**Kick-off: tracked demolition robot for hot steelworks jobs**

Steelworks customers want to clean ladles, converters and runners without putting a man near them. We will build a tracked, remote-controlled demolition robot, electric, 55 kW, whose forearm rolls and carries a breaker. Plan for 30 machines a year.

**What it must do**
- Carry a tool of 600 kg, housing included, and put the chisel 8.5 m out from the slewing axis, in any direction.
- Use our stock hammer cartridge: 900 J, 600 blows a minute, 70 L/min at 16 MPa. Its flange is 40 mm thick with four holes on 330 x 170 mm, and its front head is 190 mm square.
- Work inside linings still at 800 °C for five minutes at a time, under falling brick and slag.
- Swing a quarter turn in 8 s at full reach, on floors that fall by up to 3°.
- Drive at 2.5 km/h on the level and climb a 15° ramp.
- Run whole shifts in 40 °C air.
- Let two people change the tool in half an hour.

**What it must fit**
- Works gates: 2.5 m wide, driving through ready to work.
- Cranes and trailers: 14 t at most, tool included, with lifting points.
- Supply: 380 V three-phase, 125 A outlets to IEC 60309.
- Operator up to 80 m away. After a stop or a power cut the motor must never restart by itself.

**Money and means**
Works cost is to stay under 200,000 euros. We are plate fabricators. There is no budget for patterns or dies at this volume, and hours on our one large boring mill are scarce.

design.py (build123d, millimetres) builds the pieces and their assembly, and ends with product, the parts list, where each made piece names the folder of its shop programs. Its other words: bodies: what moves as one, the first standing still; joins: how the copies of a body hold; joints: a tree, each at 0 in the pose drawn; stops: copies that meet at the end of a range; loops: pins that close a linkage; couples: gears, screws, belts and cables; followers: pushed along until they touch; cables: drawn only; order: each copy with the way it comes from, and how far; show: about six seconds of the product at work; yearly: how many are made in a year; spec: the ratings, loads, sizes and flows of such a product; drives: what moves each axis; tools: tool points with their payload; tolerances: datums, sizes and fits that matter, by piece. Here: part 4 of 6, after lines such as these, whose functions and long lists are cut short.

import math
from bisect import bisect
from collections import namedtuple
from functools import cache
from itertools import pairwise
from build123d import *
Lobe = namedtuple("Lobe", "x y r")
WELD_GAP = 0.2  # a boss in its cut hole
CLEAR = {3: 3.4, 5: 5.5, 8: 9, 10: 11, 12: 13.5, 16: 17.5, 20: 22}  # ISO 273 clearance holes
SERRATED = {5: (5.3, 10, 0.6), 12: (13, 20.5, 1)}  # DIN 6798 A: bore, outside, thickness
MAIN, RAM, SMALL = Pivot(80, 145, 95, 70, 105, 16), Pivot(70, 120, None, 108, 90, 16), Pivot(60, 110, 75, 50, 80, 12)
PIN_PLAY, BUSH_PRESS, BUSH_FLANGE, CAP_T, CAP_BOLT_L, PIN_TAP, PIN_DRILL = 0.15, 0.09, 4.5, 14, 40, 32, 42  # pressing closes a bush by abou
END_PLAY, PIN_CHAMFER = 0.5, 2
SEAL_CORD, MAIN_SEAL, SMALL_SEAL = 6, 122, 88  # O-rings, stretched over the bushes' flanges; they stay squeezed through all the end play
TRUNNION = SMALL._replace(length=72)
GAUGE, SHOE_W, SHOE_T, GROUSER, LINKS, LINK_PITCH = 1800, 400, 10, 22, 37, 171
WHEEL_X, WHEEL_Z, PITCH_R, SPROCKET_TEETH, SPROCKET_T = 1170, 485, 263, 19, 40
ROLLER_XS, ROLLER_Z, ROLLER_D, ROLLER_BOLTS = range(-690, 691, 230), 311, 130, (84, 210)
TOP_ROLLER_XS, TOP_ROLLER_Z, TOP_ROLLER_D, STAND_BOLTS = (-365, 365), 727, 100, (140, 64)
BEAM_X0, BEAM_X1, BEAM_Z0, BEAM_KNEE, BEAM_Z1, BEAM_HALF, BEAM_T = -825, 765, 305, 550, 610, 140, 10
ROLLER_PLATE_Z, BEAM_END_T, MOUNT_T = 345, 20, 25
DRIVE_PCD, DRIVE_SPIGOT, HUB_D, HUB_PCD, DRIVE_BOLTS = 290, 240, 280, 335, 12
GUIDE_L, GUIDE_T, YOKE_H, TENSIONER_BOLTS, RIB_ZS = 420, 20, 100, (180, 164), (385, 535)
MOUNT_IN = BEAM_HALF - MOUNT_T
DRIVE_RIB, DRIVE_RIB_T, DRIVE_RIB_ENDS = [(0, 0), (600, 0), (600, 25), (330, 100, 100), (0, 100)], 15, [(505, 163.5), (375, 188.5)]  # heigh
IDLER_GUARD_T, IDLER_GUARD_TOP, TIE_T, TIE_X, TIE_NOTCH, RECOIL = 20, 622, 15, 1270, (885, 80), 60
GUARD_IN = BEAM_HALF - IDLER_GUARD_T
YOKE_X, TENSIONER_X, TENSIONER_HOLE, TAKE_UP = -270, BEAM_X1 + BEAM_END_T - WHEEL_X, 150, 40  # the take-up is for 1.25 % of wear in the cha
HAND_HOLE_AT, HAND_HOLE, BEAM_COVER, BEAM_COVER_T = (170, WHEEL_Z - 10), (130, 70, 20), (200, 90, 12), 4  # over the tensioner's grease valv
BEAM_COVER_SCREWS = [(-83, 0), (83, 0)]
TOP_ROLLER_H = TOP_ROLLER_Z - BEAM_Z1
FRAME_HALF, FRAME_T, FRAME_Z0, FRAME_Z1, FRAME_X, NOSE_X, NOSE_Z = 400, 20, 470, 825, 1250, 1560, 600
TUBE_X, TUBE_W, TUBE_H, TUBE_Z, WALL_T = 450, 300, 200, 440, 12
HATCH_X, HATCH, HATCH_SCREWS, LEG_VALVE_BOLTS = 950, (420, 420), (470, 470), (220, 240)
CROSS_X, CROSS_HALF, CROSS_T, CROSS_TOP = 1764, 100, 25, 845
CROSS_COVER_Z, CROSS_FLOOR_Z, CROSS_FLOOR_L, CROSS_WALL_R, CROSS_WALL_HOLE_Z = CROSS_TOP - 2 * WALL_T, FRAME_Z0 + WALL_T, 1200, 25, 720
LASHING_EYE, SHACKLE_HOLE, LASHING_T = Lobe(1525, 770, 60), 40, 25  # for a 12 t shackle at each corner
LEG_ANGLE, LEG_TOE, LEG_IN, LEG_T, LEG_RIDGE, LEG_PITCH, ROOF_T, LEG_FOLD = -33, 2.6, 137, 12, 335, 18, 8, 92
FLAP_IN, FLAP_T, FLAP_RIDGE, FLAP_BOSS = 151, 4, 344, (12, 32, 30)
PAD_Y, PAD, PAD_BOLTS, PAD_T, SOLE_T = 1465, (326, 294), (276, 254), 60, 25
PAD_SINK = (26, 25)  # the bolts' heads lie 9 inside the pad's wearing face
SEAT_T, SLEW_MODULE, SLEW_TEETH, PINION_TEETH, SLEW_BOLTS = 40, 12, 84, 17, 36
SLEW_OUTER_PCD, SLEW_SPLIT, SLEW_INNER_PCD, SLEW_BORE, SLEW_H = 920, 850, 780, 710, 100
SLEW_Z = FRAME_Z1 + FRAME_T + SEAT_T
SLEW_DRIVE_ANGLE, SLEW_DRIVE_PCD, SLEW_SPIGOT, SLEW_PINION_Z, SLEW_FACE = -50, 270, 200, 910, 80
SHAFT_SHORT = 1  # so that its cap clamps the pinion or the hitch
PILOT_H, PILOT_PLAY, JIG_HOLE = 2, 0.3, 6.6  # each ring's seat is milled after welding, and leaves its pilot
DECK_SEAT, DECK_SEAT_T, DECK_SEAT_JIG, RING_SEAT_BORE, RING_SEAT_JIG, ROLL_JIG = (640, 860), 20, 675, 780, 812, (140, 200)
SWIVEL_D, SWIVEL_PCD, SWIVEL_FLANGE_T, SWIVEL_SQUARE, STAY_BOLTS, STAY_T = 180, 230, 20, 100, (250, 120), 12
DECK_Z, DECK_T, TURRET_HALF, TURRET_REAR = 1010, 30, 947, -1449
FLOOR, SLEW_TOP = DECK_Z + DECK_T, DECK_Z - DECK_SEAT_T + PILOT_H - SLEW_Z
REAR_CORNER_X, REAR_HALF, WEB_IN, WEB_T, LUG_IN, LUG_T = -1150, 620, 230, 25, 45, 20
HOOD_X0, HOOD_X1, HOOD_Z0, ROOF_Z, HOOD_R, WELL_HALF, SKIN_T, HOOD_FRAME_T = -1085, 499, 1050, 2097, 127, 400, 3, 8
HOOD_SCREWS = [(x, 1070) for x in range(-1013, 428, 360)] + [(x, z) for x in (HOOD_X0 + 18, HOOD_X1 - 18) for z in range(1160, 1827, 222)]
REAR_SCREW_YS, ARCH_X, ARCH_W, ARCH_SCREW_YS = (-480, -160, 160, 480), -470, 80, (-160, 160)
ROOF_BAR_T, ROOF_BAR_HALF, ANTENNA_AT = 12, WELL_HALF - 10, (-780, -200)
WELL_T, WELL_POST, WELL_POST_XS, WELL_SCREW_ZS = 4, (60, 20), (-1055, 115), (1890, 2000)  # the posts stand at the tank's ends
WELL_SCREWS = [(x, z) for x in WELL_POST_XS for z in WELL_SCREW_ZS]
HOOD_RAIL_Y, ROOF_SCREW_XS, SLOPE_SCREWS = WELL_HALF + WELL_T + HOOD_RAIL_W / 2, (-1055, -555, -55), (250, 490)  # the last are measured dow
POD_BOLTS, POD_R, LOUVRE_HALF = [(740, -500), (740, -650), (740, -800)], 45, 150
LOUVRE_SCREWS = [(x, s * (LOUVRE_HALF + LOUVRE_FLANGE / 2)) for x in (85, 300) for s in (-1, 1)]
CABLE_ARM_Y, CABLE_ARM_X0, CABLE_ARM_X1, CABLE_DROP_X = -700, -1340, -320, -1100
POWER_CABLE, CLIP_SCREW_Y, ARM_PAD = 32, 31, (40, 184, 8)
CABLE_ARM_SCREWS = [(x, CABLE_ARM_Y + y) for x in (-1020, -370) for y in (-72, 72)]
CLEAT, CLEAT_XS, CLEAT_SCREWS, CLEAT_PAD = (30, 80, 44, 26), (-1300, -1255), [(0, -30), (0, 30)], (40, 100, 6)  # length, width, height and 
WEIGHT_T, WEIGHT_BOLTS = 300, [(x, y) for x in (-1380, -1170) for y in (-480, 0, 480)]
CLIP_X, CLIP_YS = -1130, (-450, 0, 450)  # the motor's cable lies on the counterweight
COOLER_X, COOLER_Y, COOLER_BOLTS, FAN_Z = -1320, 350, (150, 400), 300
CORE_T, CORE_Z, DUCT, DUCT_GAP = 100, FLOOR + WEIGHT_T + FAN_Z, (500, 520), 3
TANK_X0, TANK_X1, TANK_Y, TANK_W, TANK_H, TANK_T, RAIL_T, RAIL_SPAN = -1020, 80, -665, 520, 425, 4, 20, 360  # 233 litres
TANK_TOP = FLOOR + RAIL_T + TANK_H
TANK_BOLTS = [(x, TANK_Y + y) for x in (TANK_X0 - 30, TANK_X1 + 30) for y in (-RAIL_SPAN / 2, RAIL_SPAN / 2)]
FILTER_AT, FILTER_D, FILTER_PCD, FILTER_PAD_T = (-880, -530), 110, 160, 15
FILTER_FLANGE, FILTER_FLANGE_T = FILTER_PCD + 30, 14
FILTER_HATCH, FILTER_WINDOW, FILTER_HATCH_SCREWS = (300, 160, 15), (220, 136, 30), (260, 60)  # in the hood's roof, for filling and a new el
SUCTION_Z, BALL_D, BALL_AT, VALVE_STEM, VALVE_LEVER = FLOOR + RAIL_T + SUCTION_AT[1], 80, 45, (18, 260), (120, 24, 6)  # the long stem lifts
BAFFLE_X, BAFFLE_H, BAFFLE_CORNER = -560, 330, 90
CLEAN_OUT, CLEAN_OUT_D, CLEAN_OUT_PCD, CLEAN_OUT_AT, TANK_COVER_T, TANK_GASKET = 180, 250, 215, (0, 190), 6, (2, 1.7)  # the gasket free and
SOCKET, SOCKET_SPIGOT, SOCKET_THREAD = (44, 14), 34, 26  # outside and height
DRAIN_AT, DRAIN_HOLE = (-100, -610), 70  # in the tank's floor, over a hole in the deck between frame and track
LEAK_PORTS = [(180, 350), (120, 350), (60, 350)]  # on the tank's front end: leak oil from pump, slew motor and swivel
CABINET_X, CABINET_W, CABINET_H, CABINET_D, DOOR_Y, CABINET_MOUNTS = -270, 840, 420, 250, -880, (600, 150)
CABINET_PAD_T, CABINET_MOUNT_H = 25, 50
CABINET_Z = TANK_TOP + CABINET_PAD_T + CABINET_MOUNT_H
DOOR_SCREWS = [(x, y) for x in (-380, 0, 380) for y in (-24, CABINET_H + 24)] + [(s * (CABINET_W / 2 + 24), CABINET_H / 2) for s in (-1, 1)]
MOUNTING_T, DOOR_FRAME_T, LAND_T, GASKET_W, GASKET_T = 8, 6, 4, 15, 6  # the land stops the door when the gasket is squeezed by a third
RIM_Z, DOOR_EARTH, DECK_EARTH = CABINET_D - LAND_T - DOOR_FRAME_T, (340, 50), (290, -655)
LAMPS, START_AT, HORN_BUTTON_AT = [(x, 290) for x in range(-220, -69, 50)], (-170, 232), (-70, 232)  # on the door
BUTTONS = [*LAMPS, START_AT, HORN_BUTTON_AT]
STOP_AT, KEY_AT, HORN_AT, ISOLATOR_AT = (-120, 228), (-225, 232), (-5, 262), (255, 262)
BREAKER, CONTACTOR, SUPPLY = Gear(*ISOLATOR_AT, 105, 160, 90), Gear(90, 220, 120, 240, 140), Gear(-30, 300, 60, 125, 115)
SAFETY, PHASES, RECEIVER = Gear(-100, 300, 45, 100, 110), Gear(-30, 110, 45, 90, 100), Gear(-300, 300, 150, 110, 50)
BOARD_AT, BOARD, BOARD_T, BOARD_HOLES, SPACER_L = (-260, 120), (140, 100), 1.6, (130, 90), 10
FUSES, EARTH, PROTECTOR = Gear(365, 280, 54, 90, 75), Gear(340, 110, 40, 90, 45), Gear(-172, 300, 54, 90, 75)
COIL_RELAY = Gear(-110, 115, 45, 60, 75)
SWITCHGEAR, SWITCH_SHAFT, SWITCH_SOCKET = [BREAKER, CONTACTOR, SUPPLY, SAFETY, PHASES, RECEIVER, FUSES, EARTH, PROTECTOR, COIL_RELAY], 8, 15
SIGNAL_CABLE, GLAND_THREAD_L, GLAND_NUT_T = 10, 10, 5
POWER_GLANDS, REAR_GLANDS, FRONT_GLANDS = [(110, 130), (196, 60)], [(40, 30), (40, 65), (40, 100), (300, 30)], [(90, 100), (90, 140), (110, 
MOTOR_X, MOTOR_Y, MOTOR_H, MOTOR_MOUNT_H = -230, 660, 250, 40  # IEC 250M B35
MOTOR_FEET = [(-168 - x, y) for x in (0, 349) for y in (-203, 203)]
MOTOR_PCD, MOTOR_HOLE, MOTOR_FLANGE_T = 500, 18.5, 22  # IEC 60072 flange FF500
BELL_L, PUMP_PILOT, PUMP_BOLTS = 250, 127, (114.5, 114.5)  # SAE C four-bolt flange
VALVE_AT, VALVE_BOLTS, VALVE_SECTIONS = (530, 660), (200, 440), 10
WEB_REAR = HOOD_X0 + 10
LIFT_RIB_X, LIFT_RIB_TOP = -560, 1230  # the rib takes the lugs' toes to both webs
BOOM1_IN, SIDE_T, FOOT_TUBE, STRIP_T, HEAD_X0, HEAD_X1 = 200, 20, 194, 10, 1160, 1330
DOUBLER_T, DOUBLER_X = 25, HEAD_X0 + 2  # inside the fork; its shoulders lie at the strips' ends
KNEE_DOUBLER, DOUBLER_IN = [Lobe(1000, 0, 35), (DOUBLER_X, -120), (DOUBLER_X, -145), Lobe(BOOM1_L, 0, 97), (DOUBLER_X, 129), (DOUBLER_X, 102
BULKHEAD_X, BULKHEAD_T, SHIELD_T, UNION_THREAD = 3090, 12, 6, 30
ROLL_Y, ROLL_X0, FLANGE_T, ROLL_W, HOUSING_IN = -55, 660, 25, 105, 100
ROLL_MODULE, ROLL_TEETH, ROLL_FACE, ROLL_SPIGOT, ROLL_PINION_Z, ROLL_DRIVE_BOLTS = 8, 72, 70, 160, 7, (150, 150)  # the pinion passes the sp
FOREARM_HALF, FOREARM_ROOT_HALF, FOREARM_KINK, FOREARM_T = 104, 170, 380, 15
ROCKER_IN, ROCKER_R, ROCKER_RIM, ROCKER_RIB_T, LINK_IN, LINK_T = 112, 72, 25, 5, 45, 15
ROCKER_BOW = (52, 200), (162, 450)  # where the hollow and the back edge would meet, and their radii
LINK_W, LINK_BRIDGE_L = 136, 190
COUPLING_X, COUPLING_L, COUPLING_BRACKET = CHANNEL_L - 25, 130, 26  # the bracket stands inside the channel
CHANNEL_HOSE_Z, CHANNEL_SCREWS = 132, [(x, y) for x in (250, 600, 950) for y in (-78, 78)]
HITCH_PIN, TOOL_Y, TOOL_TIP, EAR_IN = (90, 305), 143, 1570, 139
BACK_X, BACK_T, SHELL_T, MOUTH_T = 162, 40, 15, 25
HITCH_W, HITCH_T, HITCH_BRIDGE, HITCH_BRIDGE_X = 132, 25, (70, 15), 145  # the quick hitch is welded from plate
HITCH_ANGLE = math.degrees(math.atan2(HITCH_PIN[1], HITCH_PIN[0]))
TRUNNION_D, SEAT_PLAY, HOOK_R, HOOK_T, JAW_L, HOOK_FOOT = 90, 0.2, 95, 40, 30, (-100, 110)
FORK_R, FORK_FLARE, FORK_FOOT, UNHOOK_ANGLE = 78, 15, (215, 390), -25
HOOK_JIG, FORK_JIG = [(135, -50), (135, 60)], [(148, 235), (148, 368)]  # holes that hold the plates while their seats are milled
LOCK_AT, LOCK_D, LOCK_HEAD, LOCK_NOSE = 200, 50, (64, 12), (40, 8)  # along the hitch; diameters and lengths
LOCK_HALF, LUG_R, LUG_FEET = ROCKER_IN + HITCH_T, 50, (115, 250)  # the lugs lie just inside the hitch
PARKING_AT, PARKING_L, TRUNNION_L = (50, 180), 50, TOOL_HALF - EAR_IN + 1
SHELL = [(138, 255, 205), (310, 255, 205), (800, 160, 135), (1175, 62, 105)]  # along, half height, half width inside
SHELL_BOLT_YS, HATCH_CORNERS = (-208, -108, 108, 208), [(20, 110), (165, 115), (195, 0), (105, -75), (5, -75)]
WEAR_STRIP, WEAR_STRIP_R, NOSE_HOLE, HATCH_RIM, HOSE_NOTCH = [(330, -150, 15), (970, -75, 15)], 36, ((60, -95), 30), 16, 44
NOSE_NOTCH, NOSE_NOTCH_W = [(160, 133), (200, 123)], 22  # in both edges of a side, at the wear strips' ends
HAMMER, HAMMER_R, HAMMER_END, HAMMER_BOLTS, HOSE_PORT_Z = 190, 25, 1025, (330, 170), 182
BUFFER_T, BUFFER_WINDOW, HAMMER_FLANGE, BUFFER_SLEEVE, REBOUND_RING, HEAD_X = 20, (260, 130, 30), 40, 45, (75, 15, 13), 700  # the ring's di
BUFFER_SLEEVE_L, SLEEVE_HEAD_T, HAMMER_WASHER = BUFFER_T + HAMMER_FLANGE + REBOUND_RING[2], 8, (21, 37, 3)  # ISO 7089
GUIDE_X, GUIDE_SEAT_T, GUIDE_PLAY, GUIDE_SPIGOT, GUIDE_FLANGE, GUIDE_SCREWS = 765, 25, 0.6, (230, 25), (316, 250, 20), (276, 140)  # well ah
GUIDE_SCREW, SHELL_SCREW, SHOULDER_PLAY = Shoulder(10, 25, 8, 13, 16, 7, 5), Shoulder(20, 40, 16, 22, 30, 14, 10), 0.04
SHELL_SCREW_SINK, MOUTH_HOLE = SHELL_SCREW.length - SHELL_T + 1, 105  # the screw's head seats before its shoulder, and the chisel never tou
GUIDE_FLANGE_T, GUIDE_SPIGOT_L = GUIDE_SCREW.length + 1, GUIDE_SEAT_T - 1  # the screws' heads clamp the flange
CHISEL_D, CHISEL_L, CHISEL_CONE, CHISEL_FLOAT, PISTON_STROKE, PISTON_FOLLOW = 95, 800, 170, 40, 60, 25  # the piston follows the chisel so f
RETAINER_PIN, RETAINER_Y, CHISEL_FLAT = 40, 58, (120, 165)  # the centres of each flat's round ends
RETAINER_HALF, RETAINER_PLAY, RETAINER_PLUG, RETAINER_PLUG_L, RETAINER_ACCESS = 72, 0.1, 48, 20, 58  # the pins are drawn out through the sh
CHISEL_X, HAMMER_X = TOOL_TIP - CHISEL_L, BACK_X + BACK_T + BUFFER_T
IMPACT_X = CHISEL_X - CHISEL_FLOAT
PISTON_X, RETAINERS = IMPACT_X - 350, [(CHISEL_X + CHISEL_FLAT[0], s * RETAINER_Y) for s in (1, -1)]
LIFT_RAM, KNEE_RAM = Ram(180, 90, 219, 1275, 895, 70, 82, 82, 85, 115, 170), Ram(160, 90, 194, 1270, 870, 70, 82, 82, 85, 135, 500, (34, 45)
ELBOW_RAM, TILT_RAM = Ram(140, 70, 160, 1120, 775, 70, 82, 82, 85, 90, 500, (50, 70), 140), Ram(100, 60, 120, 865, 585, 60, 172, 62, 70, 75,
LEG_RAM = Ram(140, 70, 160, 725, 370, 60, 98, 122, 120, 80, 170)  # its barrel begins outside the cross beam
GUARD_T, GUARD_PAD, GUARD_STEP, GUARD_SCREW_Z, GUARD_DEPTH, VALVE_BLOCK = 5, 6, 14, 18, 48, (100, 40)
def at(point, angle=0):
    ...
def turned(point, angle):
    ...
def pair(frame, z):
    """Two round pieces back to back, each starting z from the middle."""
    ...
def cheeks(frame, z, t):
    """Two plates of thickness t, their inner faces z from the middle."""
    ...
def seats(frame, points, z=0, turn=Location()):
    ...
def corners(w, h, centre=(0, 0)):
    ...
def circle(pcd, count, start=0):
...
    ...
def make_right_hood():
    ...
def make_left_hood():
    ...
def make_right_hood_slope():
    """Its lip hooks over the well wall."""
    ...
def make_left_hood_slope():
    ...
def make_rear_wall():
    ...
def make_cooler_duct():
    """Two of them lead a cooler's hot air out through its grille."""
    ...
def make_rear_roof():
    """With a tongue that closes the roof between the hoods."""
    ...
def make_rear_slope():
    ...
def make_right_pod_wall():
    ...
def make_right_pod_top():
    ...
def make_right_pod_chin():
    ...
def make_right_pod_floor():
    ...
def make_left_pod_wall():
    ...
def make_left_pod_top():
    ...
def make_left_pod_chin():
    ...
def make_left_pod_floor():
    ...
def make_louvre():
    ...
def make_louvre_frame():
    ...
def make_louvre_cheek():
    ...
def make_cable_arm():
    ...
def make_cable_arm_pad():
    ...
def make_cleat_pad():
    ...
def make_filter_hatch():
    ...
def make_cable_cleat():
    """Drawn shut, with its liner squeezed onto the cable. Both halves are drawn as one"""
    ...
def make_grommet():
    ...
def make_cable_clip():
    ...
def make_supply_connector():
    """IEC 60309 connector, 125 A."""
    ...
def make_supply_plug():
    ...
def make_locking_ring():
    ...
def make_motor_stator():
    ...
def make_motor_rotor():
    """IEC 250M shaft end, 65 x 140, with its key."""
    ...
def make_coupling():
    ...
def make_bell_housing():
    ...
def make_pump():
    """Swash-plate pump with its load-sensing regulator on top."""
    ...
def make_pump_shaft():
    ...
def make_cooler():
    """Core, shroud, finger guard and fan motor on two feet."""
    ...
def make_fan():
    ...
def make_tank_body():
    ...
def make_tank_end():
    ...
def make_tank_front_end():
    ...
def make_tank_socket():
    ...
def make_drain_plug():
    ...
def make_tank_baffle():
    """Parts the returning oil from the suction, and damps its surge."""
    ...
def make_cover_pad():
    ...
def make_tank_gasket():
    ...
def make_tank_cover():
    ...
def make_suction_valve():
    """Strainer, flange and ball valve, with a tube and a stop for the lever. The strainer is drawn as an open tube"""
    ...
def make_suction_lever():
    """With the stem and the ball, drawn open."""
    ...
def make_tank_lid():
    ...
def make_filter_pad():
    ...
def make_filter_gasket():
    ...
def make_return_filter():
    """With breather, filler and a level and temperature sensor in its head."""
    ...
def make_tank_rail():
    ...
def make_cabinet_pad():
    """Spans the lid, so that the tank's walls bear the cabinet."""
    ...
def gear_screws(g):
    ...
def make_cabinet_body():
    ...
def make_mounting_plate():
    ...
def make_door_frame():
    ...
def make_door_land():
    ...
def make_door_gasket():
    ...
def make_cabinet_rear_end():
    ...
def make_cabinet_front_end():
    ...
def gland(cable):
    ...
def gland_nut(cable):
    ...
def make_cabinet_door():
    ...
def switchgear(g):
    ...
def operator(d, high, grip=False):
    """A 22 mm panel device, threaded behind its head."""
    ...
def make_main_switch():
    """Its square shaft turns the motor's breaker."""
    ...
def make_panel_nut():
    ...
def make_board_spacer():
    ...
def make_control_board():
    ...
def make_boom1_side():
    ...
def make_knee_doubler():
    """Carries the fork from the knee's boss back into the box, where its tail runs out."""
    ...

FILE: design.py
# Tool linkage

def crescent(rim=0):
    """Bowed, so that it reaches round the hitch's eye when the tool is curled right in."""
    (hollow, r_hollow), (back, r_back) = ROCKER_BOW
    face = outline(Lobe(0, 0, ROCKER_R), (ROCKER_L / 2, hollow, r_hollow), Lobe(ROCKER_L, 0, ROCKER_R), (ROCKER_L / 2, back, r_back))
    return Face(face.outer_wire().offset_2d(-rim)) if rim else face


def make_rocker():
    with BuildPart() as part:
        extrude(crescent(), SIDE_T, dir=(0, 0, 1))
        holes([(0, 0), (ROCKER_L, 0)], SMALL.boss + WELD_GAP)
    return part.part


def make_rocker_rib():
    with BuildPart() as part:
        extrude(crescent(ROCKER_RIM), ROCKER_RIB_T, dir=(0, 0, 1))
        holes([(0, 0), (ROCKER_L, 0)], SMALL.boss + WELD_GAP)
    return part.part


def bar(length, w, t):
    with BuildPart() as part:
        extrude(slot((0, 0), (length, 0), w), t)
        holes([(0, 0), (length, 0)], SMALL.boss + WELD_GAP)
    return part.part


def make_link_plate():
    return bar(LINK_L, LINK_W, LINK_T)


def make_hitch_plate():
    with BuildPart() as part:
        add(bar(HITCH_L, HITCH_W, HITCH_T))
        holes([(LOCK_AT, 0)], LOCK_D)
    return part.part


def bridge(length, t, half):
    with BuildPart() as part:
        extrude(pad(length, 2 * half), t)
    return part.part


def make_link_bridge():
    return bridge(LINK_BRIDGE_L, STRIP_T, LINK_IN)


def make_hitch_bridge():
    return bridge(*HITCH_BRIDGE, ROCKER_IN)


def lock_profile():
    """Radius and height, from the nose to the top of the head."""
    r, (head, high), (nose, long), end = (LOCK_D - PIN_PLAY) / 2, LOCK_HEAD, LOCK_NOSE, LOCK_HALF - SHAFT_SHORT
    return [(nose / 2, end), (r, end - long), (r, -LOCK_HALF), (head / 2, -LOCK_HALF), (head / 2, PIN_CHAMFER - LOCK_HALF - high), (head / 2 - PIN_CHAMFER, -LOCK_HALF - high)]


def make_lock_pin():
    """Its nose draws the tool's lugs home, and a cap clamps it in the hitch against the hammer's shaking"""
    profile = lock_profile()
    with BuildPart() as part:
        turn((0, profile[0][1]), *profile, (0, profile[-1][1]))
        tapped(SMALL.bolt, PIN_TAP, PIN_DRILL, Plane.XY.offset(profile[0][1]))
    return part.part


def make_lock_cap():
    return ring(CLEAR[SMALL.bolt], LOCK_HEAD[0], CAP_T)


# Breaker

def shell_profile(column, extras):
    half = [(row[0], row[column] + extra) for row, extra in zip(SHELL, extras)]
    return outline(*half, *mirrored(half))


def shell_side():
    with BuildPart() as part:
        add(folded([(x, w) for x, h, w in SHELL], SHELL_T, prism(shell_profile(1, [SHELL_T] * 4)), Plane.XZ))
        holes([(BACK_X + BACK_T / 2, y) for y in SHELL_BOLT_YS], SHELL_SCREW.d)
        cut(outline(*[(100 + (x - 100) * 0.7, 15 + (y - 15) * 0.7, 15) for x, y in HATCH_CORNERS]), plane=Plane(SHELL_SEAT), depth=30)
        holes(HATCH_CORNERS, 8, Plane(SHELL_SEAT), 30)
        cut(slot(*NOSE_NOTCH, NOSE_NOTCH_W), slot(*mirrored(NOSE_NOTCH), NOSE_NOTCH_W), plane=Plane(NOSE_SEAT), depth=30)
    return part.part


def make_right_shell_side():
    with BuildPart() as part:
        add(shell_side())
        holes([NOSE_HOLE[0]], NOSE_HOLE[1], Plane(NOSE_SEAT), 30)
    return part.part


def make_left_shell_side():
    with BuildPart() as part:
        add(shell_side().mirror(Plane.XY))
        holes([(x - SHELL[2][0], y) for x, y in RETAINERS], RETAINER_ACCESS, Plane(Pos(SHELL[2][0], 0, -SHELL[2][2]) * Rot(0, -NOSE_TAPER, 0)), 30)
    return part.part


def make_shell_top():
    with BuildPart() as part:
        add(folded([(x, h) for x, h, w in SHELL], WALL_T, prism(shell_profile(2, (0, -0.35, -0.35, -0.3)), Plane.XZ)))
    return part.part


def make_wear_strip():
    top = [(x, h + WALL_T + 0.45) for x, h, w in SHELL]
    start, end = ((x, level(top, x)) for x, y, r in WEAR_STRIP)
    with BuildPart() as part:
        add(folded([start, top[2], end], WALL_T, prism(outline(*WEAR_STRIP, *mirrored(WEAR_STRIP)), Plane.XZ), r=WEAR_STRIP_R))
    return part.part


def make_shell_mouth():
    x, h, w = SHELL[-1]
    with BuildPart() as part:
        extrude(pad(2 * (h + WALL_T), 2 * (w + WALL_T), 15), MOUTH_T)
        holes([(0, 0)], MOUTH_HOLE)
    return part.part


def make_shell_hatch():
    with BuildPart() as part:
        extrude(outline(*[Lobe(x, y, HATCH_RIM) for x, y in HATCH_CORNERS]), SKIN_T)
        holes(HATCH_CORNERS, CLEAR[8])
    return part.part


def shell_screw_seats():
    return [Plane((y, s * (SHELL[0][2] - 0.2), BACK_T / 2), z_dir=(0, s, 0)) for y in SHELL_BOLT_YS for s in (-1, 1)]


def make_back_plate():
    """The shell is reamed with it, and their screws' shoulders bear the chisel's side force."""
    x, h, w = SHELL[0]
    with BuildPart() as part:
        extrude(pad(2 * h - 4, 2 * w - 0.4), BACK_T)
        holes(corners(*HAMMER_BOLTS), 20)
        holes([PARKING_AT, *mirrored([PARKING_AT])], 16)
        cut(*[slot((0, s * HOSE_PORT_Z), (0, s * h), HOSE_NOTCH) for s in (-1, 1)])
        for edge in shell_screw_seats():
            reamed(SHELL_SCREW.d, SHELL_SCREW_SINK, edge)
            tapped(SHELL_SCREW.thread, SHELL_SCREW_SINK + 26, SHELL_SCREW_SINK + 34, edge)
    return part.part


def on_hitch(along, back, *r):
    """A point of the tool, measured along the hitch from its trunnions and back from that line."""
    return (*turned((along, back), HITCH_ANGLE), *r)


def hook_seat(stock=0):
    """Open toward the hitch's other end, so that the tool's moment has the hitch's whole length for its lever."""
    r = (TRUNNION_D + SEAT_PLAY) / 2 - stock
    return [on_hitch(TRUNNION_D, r), Lobe(0, 0, r), on_hitch(TRUNNION_D, -r)]


def fork_seat(stock=0):
    """Open to the rear, and flared so that the hitch swings in."""
    r = (TRUNNION.boss + SEAT_PLAY) / 2 - stock
    along, back = turned((r, FORK_R), -FORK_FLARE)
    return [on_hitch(HITCH_L - along, back), Lobe(*HITCH_PIN, r), on_hitch(HITCH_L + along, back)]


def make_tool_hook(stock=0):
    with BuildPart() as part:
        extrude(outline(Lobe(0, 0, HOOK_R), *[(BACK_X, y) for y in HOOK_FOOT], on_hitch(2 * JAW_L, -TRUNNION_D / 2 - 10, 20), on_hitch(JAW_L, 0), on_hitch(JAW_L, HOOK_R, 20)), HOOK_T)
        cut(outline(*hook_seat(stock)))
        holes(HOOK_JIG, JIG_HOLE)
    return part.part


def make_tool_fork(stock=0):
    with BuildPart() as part:
        extrude(outline(*[(BACK_X, y) for y in FORK_FOOT], on_hitch(HITCH_L + FORK_R, 15, 6), on_hitch(HITCH_L - FORK_R, 15, 6)), SIDE_T)
        cut(outline(*fork_seat(stock)))
        holes(FORK_JIG, JIG_HOLE)
    return part.part


def make_lock_lug():
    with BuildPart() as part:
        extrude(outline(Lobe(*on_hitch(LOCK_AT, 0), LUG_R), *[(BACK_X, y) for y in LUG_FEET]), HITCH_T)
        holes([on_hitch(LOCK_AT, 0)], LOCK_D)
    return part.part


def make_hammer_buffer():
    """Takes the recoil between hammer and back plate."""
    with BuildPart() as part:
        extrude(pad(HAMMER_BOLTS[0] + 100, HAMMER_BOLTS[1] + 100, 30), BUFFER_T)
        cut(pad(*BUFFER_WINDOW))
        holes(corners(*HAMMER_BOLTS), BUFFER_SLEEVE + 1)
    return part.part


def make_buffer_sleeve():
    """The bolt clamps it to the back plate, and the hammer's flange slides on it between rubber; its head takes the rebound."""
    a, b, c, top = CLEAR[20] / 2, BUFFER_SLEEVE / 2, REBOUND_RING[0] / 2, SLEEVE_HEAD_T + BUFFER_SLEEVE_L
    with BuildPart() as part:
        turn((a, 1), (a + 1, 0), (c - 1, 0), (c, 1), (c, SLEEVE_HEAD_T), (b, SLEEVE_HEAD_T), (b, top - 1), (b - 1, top), (a + 1, top), (a, top - 1))
    return part.part


def flat_ring(bore, d, t):
    with BuildPart() as part:
        extrude(disc(d), t)
        holes([(0, 0)], bore)
    return part.part


def make_guide_seat():
    """A bulkhead in the shell; the taper leaves a groove round it for the weld."""
    h, w = (level([(row[0], row[column]) for row in SHELL], GUIDE_X + GUIDE_SEAT_T) for column in (1, 2))
    size, r = GUIDE_SPIGOT
    with BuildPart() as part:
        extrude(pad(2 * h, 2 * w, 10), GUIDE_SEAT_T)
        cut(pad(size + GUIDE_PLAY, size + GUIDE_PLAY, r))
        holes(corners(*GUIDE_SCREWS), GUIDE_SCREW.thread)
    return part.part


def make_hammer_guide():
    """A flanged liner in the guide seat, in which the hammer's front head slides. It is of iron, since the shell gets hot in a ladle."""
    size, r = GUIDE_SPIGOT
    with BuildPart() as part:
        extrude(pad(size, size, r), GUIDE_SPIGOT_L)
        raise_pad(pad(*GUIDE_FLANGE), -GUIDE_FLANGE_T, 0)
        cut(pad(HAMMER + GUIDE_PLAY, HAMMER + GUIDE_PLAY, HAMMER_R))
        holes(corners(*GUIDE_SCREWS), CLEAR[GUIDE_SCREW.d])
    return part.part


def make_hammer():
    """Back head, cylinder and front head on a four-bolt flange, with blind bores for the two pins that keep the chisel."""
    x0, x1, x2 = PISTON_X - PISTON_STROKE - 20, PISTON_X + 120 - PISTON_STROKE, PISTON_X + 220 + PISTON_FOLLOW
    with BuildPart() as part:
        raise_pad(pad(HAMMER_BOLTS[0] + 90, HAMMER_BOLTS[1] + 90, 30), HAMMER_X, HAMMER_X + HAMMER_FLANGE, Plane.YZ)
        for start, end, size in ((HAMMER_X + HAMMER_FLANGE, PISTON_X, HAMMER + 20), (PISTON_X, HEAD_X, HAMMER + 10), (HEAD_X, HAMMER_END, HAMMER)):
            raise_pad(pad(size, size, HAMMER_R), start, end, Plane.YZ)
        chamfer(part.faces().sort_by(Axis.X)[-1].edges(), 3)
        turn((0, 250), (60, 250), (60, x0), (45, x0), (45, x1), (55, x1), (55, x2), (40, x2), (40, IMPACT_X), (CHISEL_D / 2, IMPACT_X), (CHISEL_D / 2, HAMMER_END), (0, HAMMER_END), plane=Plane.YZ, mode=Mode.SUBTRACT)
        for p in RETAINERS:
            raise_pad(disc(RETAINER_PIN, p), -HAMMER, RETAINER_HALF + RETAINER_PLAY, mode=Mode.SUBTRACT)
            raise_pad(disc(RETAINER_PLUG, p), -HAMMER, -RETAINER_HALF - RETAINER_PLAY, mode=Mode.SUBTRACT)
        holes(corners(*HAMMER_BOLTS), BUFFER_SLEEVE + 1, Plane.YZ.offset(HAMMER_X), HAMMER_FLANGE + 1)
    return part.part


def make_hammer_piston():
    with BuildPart() as part:
        turn((0, 0), (44.95, 0), (44.95, 120), (54.95, 120), (54.95, 220), (39.95, 220), (39.95, IMPACT_X - PISTON_X), (0, IMPACT_X - PISTON_X))
    return part.part


def retainer_end():
    r = (RETAINER_PIN - PIN_PLAY) / 2
    return [(r - PIN_CHAMFER, RETAINER_HALF), (r, RETAINER_HALF - PIN_CHAMFER)]


def make_retainer_pin():
    """Tapped for a puller."""
    return pin(retainer_end(), SMALL.bolt)


def make_retainer_plug():
    with BuildPart() as part:
        extrude(disc(RETAINER_PLUG), RETAINER_PLUG_L)
        raise_pad(hexagon(24), 8, RETAINER_PLUG_L, mode=Mode.SUBTRACT)
    return part.part


def chisel_profile():
    """Radius and height, from the struck end to the point."""
    r = CHISEL_D / 2 - 0.15
    return [(r - 4, 0), (r, 4), (r, CHISEL_L - CHISEL_CONE), (6, CHISEL_L)]


def make_chisel():
    """The ends of its two flats have the retainer pins' radius."""
    with BuildPart() as part:
        turn((0, 0), *chisel_profile(), (0, CHISEL_L))
        cut(*[slot(*[(y, z) for z in CHISEL_FLAT], RETAINER_PIN) for y in (-RETAINER_Y, RETAINER_Y)], plane=Plane.YZ)
    return part.part


if __name__ == "__main__":
    WORLD, ACROSS, UP = Location(), Location(Plane.YZ), Rot(-90, 0, 0)
    DECK, FRAME_TOP, TANK = Pos(0, 0, FLOOR), Pos(0, 0, FRAME_Z1 + FRAME_T), Pos(0, TANK_Y, FLOOR + RAIL_T)
    BEAMS = [Pos(0, y, 0) for y in (-GAUGE / 2, GAUGE / 2)]
    BEAM_COVERS = pair(SIDE * Pos(*HAND_HOLE_AT), GAUGE / 2 + BEAM_HALF)
    LEG_VALVE, VALVE = Pos(HATCH_X, 0, FRAME_Z0 + WALL_T), DECK * Pos(*VALVE_AT)
    DRAIN, PUMP = Pos(*DRAIN_AT, FLOOR + RAIL_T) * FLIP, MOTOR * Pos(BELL_L, 0)
    SLEW_PINION, ROLL_PINION = SLEW_DRIVE * Pos(0, 0, SLEW_PINION_Z - FLOOR), ROLL_DRIVE * Pos(0, 0, -FLANGE_T - ROLL_PINION_Z - ROLL_FACE)
    PANEL, FACE = DOOR * Pos(0, 0, SKIN_T), CABINET * Pos(*BOARD_AT, SPACER_L)
    CHANNELS = [FOREARM * CHANNEL * t * Pos(0, 0, FOREARM_HALF) for t in (WORLD, FLIP)]
    PORTS = [FOREARM * t * PORT_SEAT for t in (WORLD, FLIP)]
    COUPLINGS = [p * ALONG_X for p in pair(FOREARM * CHANNEL * Pos(COUPLING_X, 0), CHANNEL_HOSE_Z)]
    STUDS = [s * FLIP for s in UNION_SEATS + [c * Pos(0, 0, -BULKHEAD_T / 2) for c in COUPLINGS]]
    HATCHES = [BREAKER_AXIS * SHELL_SEAT, BREAKER_AXIS * FLIP * SHELL_SEAT * FLIP * Pos(0, 0, -SKIN_T)]
    GUARDS = [(frame, ram, outer) for ram, frames in ((KNEE_RAM, (KNEE[0], KNEE_GUARD)), (ELBOW_RAM, (ELBOW[0], ELBOW_GUARD)), (TILT_RAM, (TILT[0], TILT_GUARD))) for outer, frame in enumerate(frames)]

    LARGE_GLANDS = seats(CABINET * ACROSS, POWER_GLANDS, -CABINET_W / 2, FLIP)
    SMALL_GLANDS = seats(CABINET * ACROSS, REAR_GLANDS, -CABINET_W / 2, FLIP) + seats(CABINET * ACROSS, FRONT_GLANDS, CABINET_W / 2)
    CLIPS = [DECK * Pos(CLIP_X, y, WEIGHT_T) * Rot(0, 0, 90) for y in CLIP_YS]
    CLEATS, ROOF_HATCH = [Pos(x, CABLE_ARM_Y, ROOF_Z + SKIN_T) for x in CLEAT_XS], Pos(*FILTER_AT, ROOF_Z + SKIN_T)
    TANK_ENDS = [TANK * ACROSS * Pos(*CLEAN_OUT_AT, x) * t for x, t in ((TANK_X0, FLIP), (TANK_X1, WORLD))]
    DRIVE_RIBS = [SIDE * at((-TUBE_X - TUBE_W / 2, z), angle) * Pos(DRIVE_RIB_T / 2 * abs(math.tan(math.radians(angle))), 0, s * (GAUGE / 2 - BEAM_HALF)) * Rot(-90 * s, 0, 0) * Pos(0, 0, -DRIVE_RIB_T / 2)
                  for s in (1, -1) for z, angle in DRIVE_RIB_ENDS]
    BUFFER_SEATS = seats(BREAKER_AXIS * ACROSS, corners(*HAMMER_BOLTS), BACK_X + BACK_T)
    SLEEVE_HEADS, GUIDE_SEAT = [s * Pos(0, 0, BUFFER_SLEEVE_L + SLEEVE_HEAD_T) for s in BUFFER_SEATS], BREAKER_AXIS * Pos(GUIDE_X, 0) * ACROSS

    def copies(piece, places):
        return [place * piece for place in places]

    assembly = Compound(children=[
        *copies(make_frame_web(), cheeks(SIDE, FRAME_HALF - FRAME_T, FRAME_T)),  # Frame web
        *copies(make_cross_tube(), [Pos(x, 0, TUBE_Z) * Rot(0, 0, 90) for x in (TUBE_X, -TUBE_X)]),  # Cross tube
        *copies(make_frame_gusset(), [Pos(x, 0, 0) * end * ACROSS * Pos(0, 0, -FRAME_T / 2) for x in (TUBE_X, -TUBE_X) for end in ENDS[::-1]]),  # Frame gusset
        *copies(make_lashing_lug(), [p for end in ENDS for p in cheeks(end * SIDE, FRAME_HALF, LASHING_T)]),  # Lashing lug
        *copies(make_frame_wall(), [Pos(x - FRAME_T / 2, 0, 0) * ACROSS for x in (TUBE_X, -TUBE_X)]),  # Frame wall
        *copies(make_belly_plate(), [end * Pos(0, 0, FRAME_Z0) for end in ENDS]),  # Belly plate
        Pos(0, 0, FRAME_Z1) * make_frame_top(),  # Frame top-1
        *copies(make_frame_nose(), [end * SIDE for end in ENDS]),  # Frame nose
        FRAME_TOP * make_ring_seat(),  # Ring seat-1
        *copies(make_cross_back(), [c * Pos(0, 0, -CROSS_HALF) for c in CROSSES]),  # Cross beam back
        *copies(make_cross_front(), [c * Pos(0, 0, CROSS_HALF - CROSS_T) for c in CROSSES]),  # Cross beam front
        *copies(make_cross_cover(), [c * Pos(0, CROSS_COVER_Z) * UP for c in CROSSES]),  # Cross beam cover
        *copies(make_cross_floor(), [c * Pos(0, CROSS_FLOOR_Z) * UP for c in CROSSES]),  # Cross beam floor
        *copies(make_cross_wall(), [c * Pos(FRAME_HALF, 0) * Rot(0, -90, 0) for c in CORNERS]),  # Cross beam wall
        BEAMS[0] * make_track_beam(),  # Track beam-1
        BEAMS[1] * make_left_track_beam(),  # Left track beam-1
        *copies(make_beam_cover(), BEAM_COVERS),  # Beam cover
        *copies(button_screw(10, 16), [p for c in BEAM_COVERS for p in seats(c, BEAM_COVER_SCREWS, BEAM_COVER_T)]),  # Beam cover screw
        *copies(make_roller_plate(), [b * Pos(0, 0, ROLLER_PLATE_Z) for b in BEAMS]),  # Roller plate
        *copies(make_beam_end(), [b * Pos(x, 0, 0) * ACROSS for b in BEAMS for x in (BEAM_X1, BEAM_X0 - BEAM_END_T)]),  # Beam end
        *copies(make_drive_mount(), [TRACKS[0] * Pos(0, 0, -BEAM_HALF), TRACKS[1] * Pos(0, 0, MOUNT_IN)]),  # Drive mount
        *copies(make_drive_rib(), DRIVE_RIBS),  # Drive rib
        *copies(make_idler_guard(), [p for t in TRACKS for p in cheeks(t, GUARD_IN, IDLER_GUARD_T)]),  # Idler guard
        *copies(make_idler_tie(), [b * Pos(0, 0, z) for b in BEAMS for z in (IDLER_GUARD_TOP - TIE_T, ROLLER_PLATE_Z)]),  # Idler tie
        *copies(make_guide_bar(), [p for t in TRACKS for z in (WHEEL_Z + YOKE_H / 2, WHEEL_Z - YOKE_H / 2 - GUIDE_T) for p in cheeks(t * Pos(BEAM_X1 + 60, z), GUARD_IN - GUIDE_T, GUIDE_T)]),  # Guide bar
        *copies(make_guide_bar(), [p for t in TRACKS for z in RIB_ZS for p in cheeks(t * Pos(BEAM_X1 + 30, z), BEAM_HALF, GUIDE_T)]),  # Guide bar
        *copies(make_roller_axle(), ROLLERS),  # Roller axle
        *copies(make_roller(), ROLLERS),  # Roller
        *copies(hex_bolt(12, 45), [r * Pos(x, ROLLER_PLATE_Z - ROLLER_Z - 25, z) * Rot(90, 0, 0) for r in ROLLERS for x, z in corners(*ROLLER_BOLTS)]),  # Roller bolt
        *copies(make_top_roller_stand(), TOP_ROLLERS),  # Top roller stand
        *copies(make_top_roller(), [t * Pos(0, 0, TOP_ROLLER_H) * SIDE for t in TOP_ROLLERS]),  # Top roller
        *copies(hex_bolt(10, 25), [p for t in TOP_ROLLERS for p in seats(t, corners(*STAND_BOLTS), 15)]),  # Stand bolt
        *copies(make_travel_motor(), SPROCKETS),  # Travel motor
        *copies(make_travel_hub(), SPROCKETS),  # Travel hub
        *copies(make_sprocket(), SPROCKETS),  # Sprocket
        *copies(hex_bolt(16, 45), [p for s in SPROCKETS for p in seats(s, circle(DRIVE_PCD, DRIVE_BOLTS), BEAM_HALF)]),  # Travel motor bolt
        *copies(hex_bolt(16, 70), [p for s in SPROCKETS for p in seats(s, circle(HUB_PCD, DRIVE_BOLTS), -SPROCKET_T / 2, FLIP)]),  # Sprocket bolt
        *copies(make_tensioner(), [i * inward * FLIP for i, inward in zip(IDLERS, INWARD)]),  # Tensioner
        *copies(make_idler_yoke(), IDLERS),  # Idler yoke
        *copies(make_idler(), IDLERS),  # Idler
        *copies(hex_bolt(12, 35), [p for i in IDLERS for p in seats(i * ACROSS, corners(*TENSIONER_BOLTS), TENSIONER_X + 20)]),  # Tensioner bolt
        *copies(make_track(), TRACKS),  # Track chain
        LEG_VALVE * valve_bank(4, LEG_VALVE_BOLTS, 130),  # Leg valve-1
        *copies(hex_bolt(12, 25), seats(LEG_VALVE, corners(*LEG_VALVE_BOLTS), 12)),  # Leg valve bolt
        FRAME_TOP * Pos(HATCH_X, 0) * make_frame_hatch(),  # Frame hatch-1
        *copies(hex_bolt(12, 25), seats(FRAME_TOP, corners(*HATCH_SCREWS, (HATCH_X, 0)), GUARD_T)),  # Hatch bolt

        *copies(make_leg_side(), [p for leg in LEGS for p in (leg * Pos(0, 0, LEG_IN) * Rot(0, LEG_TOE, 0), leg * Pos(0, 0, -LEG_IN) * Rot(0, -LEG_TOE, 0) * Pos(0, 0, -LEG_T))]),  # Leg side
        *copies(make_leg_back(), LEGS),  # Leg back
        *copies(make_leg_belly(), LEGS),  # Leg belly
        *copies(make_leg_end(), LEGS),  # Leg end
        *copies(make_sole(), [p * Pos(0, 0, PAD_T) for p in PADS]),  # Sole
        *copies(make_foot_pad(), PADS),  # Foot pad
        *copies(cap_screw(16, 80), [s for p in PADS for s in seats(p, corners(*PAD_BOLTS), PAD_SINK[1], FLIP)]),  # Pad bolt
        *copies(nut(16), [s for p in PADS for s in seats(p, corners(*PAD_BOLTS), PAD_T + SOLE_T)]),  # Pad nut
        *copies(make_flap(), LEGS),  # Flap
        *copies(make_flap_boss(), [p for h in FLAP_HINGES for p in pair(h, FLAP_IN - 1 - FLAP_BOSS[2])]),  # Flap boss
        *copies(make_flap_screw(), [p for h in FLAP_HINGES for p in pair(h, FLAP_IN - 1)]),  # Flap screw
        *copies(barrel(LEG_RAM), [r[0] for r in LEG_RAMS]),  # Leg barrel
        *copies(rod(LEG_RAM), [r[1] for r in LEG_RAMS]),  # Leg rod

        *copies(make_main_boss(), pin_places("Main boss")),  # Main boss
        *copies(make_main_boss(), pin_places("Turret boss")),  # Turret boss
        *copies(make_main_eye(), pin_places("Main eye")),  # Main eye
        *copies(make_main_bush(), pin_places("Main bush")),  # Main bush
        *copies(make_ram_boss(), pin_places("Ram boss")),  # Ram boss
        *copies(make_ram_boss(), pin_places("Lift boss")),  # Lift boss
        *copies(make_long_ram_boss(), pin_places("Long ram boss")),  # Long ram boss
        *copies(make_small_boss(), pin_places("Small boss")),  # Small boss
        *copies(make_small_boss(), pin_places("Frame boss")),  # Frame boss
        *copies(make_hitch_boss(), pin_places("Hitch boss")),  # Hitch boss
        *copies(make_trunnion(), pin_places("Trunnion")),  # Trunnion
        *copies(make_small_eye(), pin_places("Small eye")),  # Small eye
        *copies(make_small_eye(), pin_places("Frame eye")),  # Frame eye
        *copies(make_small_bush(), pin_places("Small bush")),  # Small bush
        *copies(wiper(MAIN), pin_places("Main wiper")),  # Main wiper
        *copies(wiper(SMALL), pin_places("Small wiper")),  # Small wiper
        *copies(o_ring(MAIN_SEAL), pin_places("Main seal")),  # Main seal
        *copies(o_ring(SMALL_SEAL), pin_places("Small seal")),  # Small seal
        *copies(sleeve(MAIN.d), pin_places("Main sleeve")),  # Main sleeve
        *copies(sleeve(RAM.d), pin_places("Ram sleeve")),  # Ram sleeve
        *copies(sleeve(SMALL.d), pin_places("Small sleeve")),  # Small sleeve
        *copies(make_foot_pin(), pin_places("Foot pin")),  # Foot pin
        *copies(make_knee_pin(), pin_places("Knee pin")),  # Knee pin
        *copies(make_elbow_pin(), pin_places("Elbow pin")),  # Elbow pin
        *copies(make_ram_pin(), pin_places("Ram pin")),  # Ram pin
        *copies(make_long_ram_pin(), pin_places("Long ram pin")),  # Long ram pin
        *copies(make_leg_pin(), pin_places("Leg pin")),  # Leg pin
        *copies(make_leg_base_pin(), pin_places("Leg base pin")),  # Leg base pin
        *copies(make_leg_foot_pin(), pin_places("Leg foot pin")),  # Leg foot pin
        *copies(make_tilt_pin(), pin_places("Tilt pin")),  # Tilt pin
        *copies(make_rocker_pin(), pin_places("Rocker pin")),  # Rocker pin
        *copies(make_hitch_pin(), pin_places("Hitch pin")),  # Hitch pin
        *copies(make_tool_pin(), pin_places("Tool pin")),  # Tool pin
        *copies(make_main_cap(), pin_places("Main cap")),  # Main cap
        *copies(make_main_cap(), pin_places("Foot cap")),  # Foot cap
        *copies(make_ram_cap(), pin_places("Ram cap")),  # Ram cap
        *copies(make_small_cap(), pin_places("Small cap")),  # Small cap
        *copies(make_small_cap(), pin_places("Black cap")),  # Black cap
        *copies(make_small_cap(), pin_places("Bright cap")),  # Bright cap
        *copies(grease_bolt(MAIN.bolt), pin_places("Main cap bolt")),  # Main cap bolt
        *copies(hex_bolt(RAM.bolt, CAP_BOLT_L), pin_places("Plain cap bolt")),  # Plain cap bolt
        *copies(grease_bolt(SMALL.bolt), pin_places("Small cap bolt")),  # Small cap bolt
        *copies(hex_bolt(SMALL.bolt, CAP_BOLT_L), pin_places("Leg cap bolt")),  # Leg cap bolt

        FRAME_TOP * make_swivel_housing(),  # Swivel housing-1
        FRAME_TOP * make_swivel_spindle(),  # Swivel spindle-1
        *copies(hex_bolt(12, 40), seats(FRAME_TOP, circle(SWIVEL_PCD, 4, 45), -FRAME_T - SWIVEL_FLANGE_T, FLIP)),  # Swivel bolt
        DECK * make_swivel_stay(),  # Swivel stay-1
        *copies(hex_bolt(12, 30), seats(DECK, corners(*STAY_BOLTS), STAY_T)),  # Stay bolt
        Pos(0, 0, SLEW_Z) * make_slew_outer_ring(),  # Slew outer ring-1
        Pos(0, 0, SLEW_Z) * make_slew_inner_ring(),  # Slew inner ring-1
        *copies(hex_bolt(20, 130), seats(WORLD, circle(SLEW_OUTER_PCD, SLEW_BOLTS), SLEW_Z + SLEW_H)),  # Ring bolt
        *copies(hex_bolt(20, 80), seats(DECK, SLEW_DECK_BOLTS)),  # Deck bolt
        SLEW_DRIVE * make_slew_drive(),  # Slew drive-1
        SLEW_DRIVE * make_slew_shaft(),  # Slew shaft-1
        SLEW_PINION * make_slew_pinion(),  # Slew pinion-1
        SLEW_PINION * FLIP * make_ram_cap(),  # Slew pinion cap-1
        SLEW_PINION * FLIP * Pos(0, 0, CAP_T) * hex_bolt(RAM.bolt, CAP_BOLT_L),  # Slew pinion bolt-1
        *copies(cap_screw(16, 50), seats(SLEW_DRIVE, circle(SLEW_DRIVE_PCD, 8, 22.5), 25)),  # Slew drive bolt

        Pos(0, 0, DECK_Z) * make_deck(),  # Deck-1
        Pos(0, 0, DECK_Z - DECK_SEAT_T) * make_deck_seat(),  # Deck seat-1
        *copies(make_turret_web(), cheeks(SIDE, WEB_IN, WEB_T)),  # Turret web
        Pos(WEB_REAR - LUG_T, 0, 0) * ACROSS * make_turret_wall(),  # Turret wall-1
        *copies(make_lift_lug(), cheeks(SIDE, LUG_IN, LUG_T)),  # Lift lug
        Pos(LIFT_RIB_X, 0, 0) * ACROSS * make_lift_rib(),  # Lift rib-1
        *copies(make_hood_frame(), cheeks(SIDE, TURRET_HALF - HOOD_FRAME_T, HOOD_FRAME_T)),  # Hood frame
        WORLD * make_roof_arch(),  # Roof arch-1
        *copies(make_well_post(), [p for x in WELL_POST_XS for p in cheeks(SIDE * Pos(x, 0), WELL_HALF + WELL_T, WELL_POST[1])]),  # Well post
        *copies(make_well_wall(), cheeks(SIDE, WELL_HALF, WELL_T)),  # Well wall
        *copies(make_hood_rail(), [Pos(0, y, 0) for y in (-HOOD_RAIL_Y, HOOD_RAIL_Y)]),  # Hood rail
        *copies(button_screw(10, 20), [p * FLIP for s in WELL_SCREWS for p in pair(SIDE * Pos(*s), WELL_HALF)]),  # Well screw
        DECK * make_counterweight(),  # Counterweight-1
        *copies(hex_bolt(20, 70), seats(WORLD, WEIGHT_BOLTS, DECK_Z, FLIP)),  # Counterweight bolt
        *copies(make_cooler(), COOLERS),  # Cooler
        *copies(make_fan(), [c * Pos(0, 0, FAN_Z) * ALONG_X for c in COOLERS]),  # Fan
        *copies(hex_bolt(12, 30), [p for c in COOLERS for p in seats(c, corners(*COOLER_BOLTS), 12)]),  # Cooler bolt
        *copies(rubber_mount(90, MOTOR_MOUNT_H, 20), seats(MOTOR, MOTOR_FEET, -MOTOR_H - MOTOR_MOUNT_H)),  # Motor mount
        MOTOR * make_motor_stator(),  # Motor stator-1
        MOTOR * make_motor_rotor(),  # Motor rotor-1
        *copies(hex_bolt(20, 55), seats(MOTOR, MOTOR_FEET, 30 - MOTOR_H)),  # Motor bolt
        MOTOR * make_coupling(),  # Coupling-1
        MOTOR * make_bell_housing(),  # Bell housing-1
        *copies(hex_bolt(16, 65), seats(MOTOR * ACROSS, circle(MOTOR_PCD, 8, 22.5), 22)),  # Bell bolt
        *copies(nut(16), seats(MOTOR * ACROSS, circle(MOTOR_PCD, 8, 22.5), -MOTOR_FLANGE_T, FLIP)),  # Bell nut
        PUMP * make_pump(),  # Pump-1
        PUMP * make_pump_shaft(),  # Pump shaft-1
        *copies(hex_bolt(12, 40), seats(PUMP * ACROSS, corners(*PUMP_BOLTS), 20)),  # Pump bolt
        VALVE * valve_bank(VALVE_SECTIONS, VALVE_BOLTS, 150),  # Main valve-1
        *copies(hex_bolt(12, 30), seats(VALVE, corners(*VALVE_BOLTS), 12)),  # Main valve bolt
        TANK * make_tank_body(),  # Tank body-1
        TANK * Pos(TANK_X0, 0) * ACROSS * make_tank_end(),  # Tank end-1
        TANK * Pos(TANK_X1 - TANK_T, 0) * ACROSS * make_tank_front_end(),  # Tank front end-1
        *copies(make_tank_socket(), [DRAIN, *seats(TANK * ACROSS, LEAK_PORTS, TANK_X1)]),  # Tank socket
        DRAIN * Pos(0, 0, SOCKET[1]) * make_drain_plug(),  # Drain plug-1
        Pos(0, 0, TANK_TOP - TANK_T) * make_tank_lid(),  # Tank lid-1
        TANK * Pos(BAFFLE_X, 0) * ACROSS * make_tank_baffle(),  # Tank baffle-1
        *copies(make_cover_pad(), TANK_ENDS),  # Cover pad
        *copies(make_tank_gasket(), [e * Pos(0, 0, FILTER_PAD_T) for e in TANK_ENDS]),  # Tank gasket
        *copies(make_tank_cover(), [e * Pos(0, 0, FILTER_PAD_T + TANK_GASKET[1]) for e in TANK_ENDS]),  # Tank cover
        *copies(hex_bolt(10, 20), [p for e in TANK_ENDS for p in seats(e, circle(CLEAN_OUT_PCD, 8, 22.5), FILTER_PAD_T + TANK_GASKET[1] + TANK_COVER_T)]),  # Tank cover bolt
        *copies(make_tank_rail(), [TANK * Pos(0, y, -RAIL_T) for y in (-RAIL_SPAN / 2, RAIL_SPAN / 2)]),  # Tank rail
        *copies(hex_bolt(16, 45), seats(DECK, TANK_BOLTS, RAIL_T)),  # Tank bolt
        *copies(make_filter_pad(), FILTER_PADS),  # Filter pad
        *copies(make_filter_gasket(), [p * Pos(0, 0, FILTER_PAD_T) for p in FILTER_PADS]),  # Filter gasket
        SUCTION * make_suction_valve(),  # Suction valve-1
        SUCTION * Pos(0, 0, BALL_AT) * make_suction_lever(),  # Suction lever-1
        FILTER * make_return_filter(),  # Return filter-1
        *copies(hex_bolt(10, 30), [p for f in (FILTER, SUCTION) for p in seats(f, circle(FILTER_PCD, 4, 45), FILTER_FLANGE_T)]),  # Filter bolt
        *copies(make_cabinet_pad(), [Pos(x, TANK_Y, TANK_TOP) for x, y in CABINET_FEET[::2]]),  # Cabinet pad
        *copies(rubber_mount(50, CABINET_MOUNT_H, 10), seats(WORLD, CABINET_FEET, TANK_TOP + CABINET_PAD_T)),  # Cabinet mount
        CABINET * make_cabinet_body(),  # Cabinet body-1
        CABINET * Pos(-CABINET_W / 2, 0) * ACROSS * make_cabinet_rear_end(),  # Cabinet rear end-1
        CABINET * Pos(CABINET_W / 2 - SKIN_T, 0) * ACROSS * make_cabinet_front_end(),  # Cabinet front end-1
        CABINET * Pos(0, 0, -MOUNTING_T) * make_mounting_plate(),  # Mounting plate-1
        CABINET * Pos(0, 0, RIM_Z) * make_door_frame(),  # Door frame-1
        DOOR * Pos(0, 0, -LAND_T) * make_door_land(),  # Door land-1
        DOOR * Pos(0, 0, -LAND_T) * make_door_gasket(),  # Door gasket-1
        *copies(gland(POWER_CABLE), LARGE_GLANDS),  # Large gland
        *copies(gland_nut(POWER_CABLE), [p * Pos(0, 0, -SKIN_T - GLAND_NUT_T) for p in LARGE_GLANDS]),  # Large gland nut
        *copies(gland(SIGNAL_CABLE), SMALL_GLANDS),  # Small gland
        *copies(gland_nut(SIGNAL_CABLE), [p * Pos(0, 0, -SKIN_T - GLAND_NUT_T) for p in SMALL_GLANDS]),  # Small gland nut
        PANEL * Pos(*DOOR_EARTH) * button_screw(5, 12),  # Door earth screw-1
        DOOR * Pos(*DOOR_EARTH) * FLIP * serrated_washer(5),  # Door earth washer-1
        DOOR * Pos(*DOOR_EARTH, -SERRATED[5][2]) * FLIP * nut(5),  # Door earth nut-1
        DECK * Pos(*DECK_EARTH) * serrated_washer(12),  # Earth washer-1
        DECK * Pos(*DECK_EARTH, SERRATED[12][2]) * hex_bolt(12, 25),  # Earth bolt-1
        *copies(hex_bolt(10, 16), seats(WORLD, CABINET_FEET, CABINET_Z + SKIN_T)),  # Cabinet bolt
        CABINET * Pos(*BREAKER[:2]) * switchgear(BREAKER),  # Motor breaker-1
        CABINET * Pos(*CONTACTOR[:2]) * switchgear(CONTACTOR),  # Contactor-1
        CABINET * Pos(*SUPPLY[:2]) * switchgear(SUPPLY),  # Power supply-1
        CABINET * Pos(*SAFETY[:2]) * switchgear(SAFETY),  # Safety relay-1
        CABINET * Pos(*PHASES[:2]) * switchgear(PHASES),  # Phase monitor-1
        CABINET * Pos(*RECEIVER[:2]) * switchgear(RECEIVER),  # Radio receiver-1
        CABINET * Pos(*FUSES[:2]) * switchgear(FUSES),  # Branch fuse-1
        CABINET * Pos(*EARTH[:2]) * switchgear(EARTH),  # Earth terminal-1
        CABINET * Pos(*PROTECTOR[:2]) * switchgear(PROTECTOR),  # Circuit protector-1
        CABINET * Pos(*COIL_RELAY[:2]) * switchgear(COIL_RELAY),  # Coil relay-1

        *copies(button_screw(5, 10), seats(CABINET, [p for g in SWITCHGEAR for p in gear_screws(g)], 4)),  # Switchgear screw
        *copies(make_board_spacer(), seats(CABINET, corners(*BOARD_HOLES, BOARD_AT))),  # Board spacer
        FACE * make_control_board(),  # Control board-1
        *copies(button_screw(3, 6), seats(FACE, corners(*BOARD_HOLES), BOARD_T)),  # Board screw
        DOOR * make_cabinet_door(),  # Cabinet door-1
        *copies(button_screw(5, 12), seats(PANEL, DOOR_SCREWS)),  # Door screw
        *copies(operator(28, 16), seats(PANEL, LAMPS)),  # Signal lamp
        *copies(operator(28, 14), seats(PANEL, [START_AT, HORN_BUTTON_AT])),  # Push button
        PANEL * Pos(*STOP_AT) * operator(44, 36),  # Stop button-1
        PANEL * Pos(*KEY_AT) * operator(30, 16, True),  # Key switch-1
        PANEL * Pos(*HORN_AT) * operator(56, 20),  # Buzzer-1
        PANEL * Pos(*ISOLATOR_AT) * make_main_switch(),  # Main switch-1
        *copies(make_panel_nut(), seats(DOOR, [*BUTTONS, STOP_AT, KEY_AT, HORN_AT, ISOLATOR_AT], -6)),  # Panel nut

        WORLD * make_right_hood(),  # Right hood-1
        WORLD * make_left_hood(),  # Left hood-1
        WORLD * make_right_hood_slope(),  # Right hood slope-1
        WORLD * make_left_hood_slope(),  # Left hood slope-1
        *copies(button_screw(8, 12), [p for s in HOOD_SCREWS for p in pair(SIDE * Pos(*s), TURRET_HALF + SKIN_T)]),  # Hood screw
        Pos(0, CABLE_ARM_Y, ROOF_Z + SKIN_T) * make_cable_arm(),  # Cable arm-1
        *copies(button_screw(8, 16), seats(WORLD, CABLE_ARM_SCREWS, ROOF_Z + 2 * SKIN_T)),  # Cable arm screw
        *copies(make_cable_arm_pad(), [Pos(x, CABLE_ARM_Y, ROOF_Z - ARM_PAD[2]) for x, y in CABLE_ARM_SCREWS[::2]]),  # Cable arm pad
        *copies(make_cable_clip(), CLIPS),  # Cable clip
        *copies(button_screw(8, 16), [c * Pos(0, CLIP_SCREW_Y, SKIN_T) for c in CLIPS]),  # Clip screw
        *copies(make_cable_cleat(), CLEATS),  # Cable cleat
        *copies(make_cleat_pad(), [c * Pos(0, 0, -SKIN_T - ARM_PAD[2]) for c in CLEATS]),  # Cleat pad
        *copies(cap_screw(8, 40), [p for c in CLEATS for p in seats(c, CLEAT_SCREWS, CLEAT[3])]),  # Cleat screw
        Pos(0, 0, ROOF_Z) * make_grommet(),  # Grommet-1
        ROOF_HATCH * make_filter_hatch(),  # Filter hatch-1
        *copies(make_cleat_pad(), [ROOF_HATCH * Pos(s * FILTER_HATCH_SCREWS[0] / 2, 0, -SKIN_T - ARM_PAD[2]) for s in (-1, 1)]),  # Hatch pad
        *copies(button_screw(8, 16), seats(ROOF_HATCH, corners(*FILTER_HATCH_SCREWS), SKIN_T)),  # Filter hatch screw
        Pos(*ANTENNA_AT, ROOF_Z + SKIN_T) * operator(80, 20),  # Antenna-1
        Pos(*ANTENNA_AT, ROOF_Z - 6) * make_panel_nut(),  # Antenna nut-1
        Pos(ARCH_X, 0, ROOF_Z - ROOF_BAR_T) * make_roof_bar(),  # Roof bar-1
        *copies(button_screw(8, 16), [p * Pos(0, 0, SKIN_T) for y in (-HOOD_RAIL_Y, HOOD_RAIL_Y) for p in hood_top_screws(y)]),  # Hood top screw
        PLUG * make_supply_connector(),  # Supply connector-1
        PLUG * make_locking_ring(),  # Locking ring-1
        PLUG * make_supply_plug(),  # Supply plug-1
        WORLD * make_rear_wall(),  # Rear wall-1
        *copies(make_cooler_duct(), [Pos(TURRET_REAR, y, CORE_Z) * ACROSS * half for y in (-COOLER_Y, COOLER_Y) for half in ENDS]),  # Cooler duct
        WORLD * make_rear_roof(),  # Rear roof-1
        WORLD * make_rear_slope(),  # Rear slope-1
        *copies(button_screw(8, 16), [Pos(TURRET_REAR - SKIN_T, y, DECK_Z + DECK_T / 2) * Rot(0, -90, 0) for y in REAR_SCREW_YS]),  # Rear screw
        *copies(button_screw(8, 25), [Pos(ARCH_X, y, ROOF_Z + SKIN_T) for y in ARCH_SCREW_YS]),  # Roof screw
        WORLD * make_right_pod_wall(),  # Right pod wall-1
        WORLD * make_right_pod_top(),  # Right pod top-1
        WORLD * make_right_pod_chin(),  # Right pod chin-1
        DECK * make_right_pod_floor(),  # Right pod floor-1
        WORLD * make_left_pod_wall(),  # Left pod wall-1
        WORLD * make_left_pod_top(),  # Left pod top-1
        WORLD * make_left_pod_chin(),  # Left pod chin-1
        DECK * make_left_pod_floor(),  # Left pod floor-1
        *copies(make_louvre(), LOUVRES),  # Louvre
        *copies(make_louvre_cheek(), [p for f in LOUVRES for p in cheeks(f, LOUVRE_HALF - SKIN_T, SKIN_T)]),  # Louvre cheek
        *copies(make_louvre_frame(), LOUVRE_SEATS),  # Louvre frame
        *copies(button_screw(8, 16), [p for f in LOUVRE_SEATS for p in seats(f, LOUVRE_SCREWS, SKIN_T)]),  # Louvre screw
        *copies(nut(8), [p for f in LOUVRE_SEATS for p in seats(f, LOUVRE_SCREWS, -SKIN_T, FLIP)]),  # Louvre nut
        *copies(hex_bolt(10, 40), seats(WORLD, POD_BOLTS + mirrored(POD_BOLTS), DECK_Z, FLIP)),  # Pod bolt

        *copies(make_boom1_side(), cheeks(BOOM1, BOOM1_IN, SIDE_T)),  # First boom side
        *copies(make_knee_doubler(), cheeks(BOOM1, DOUBLER_IN, DOUBLER_T)),  # Knee doubler
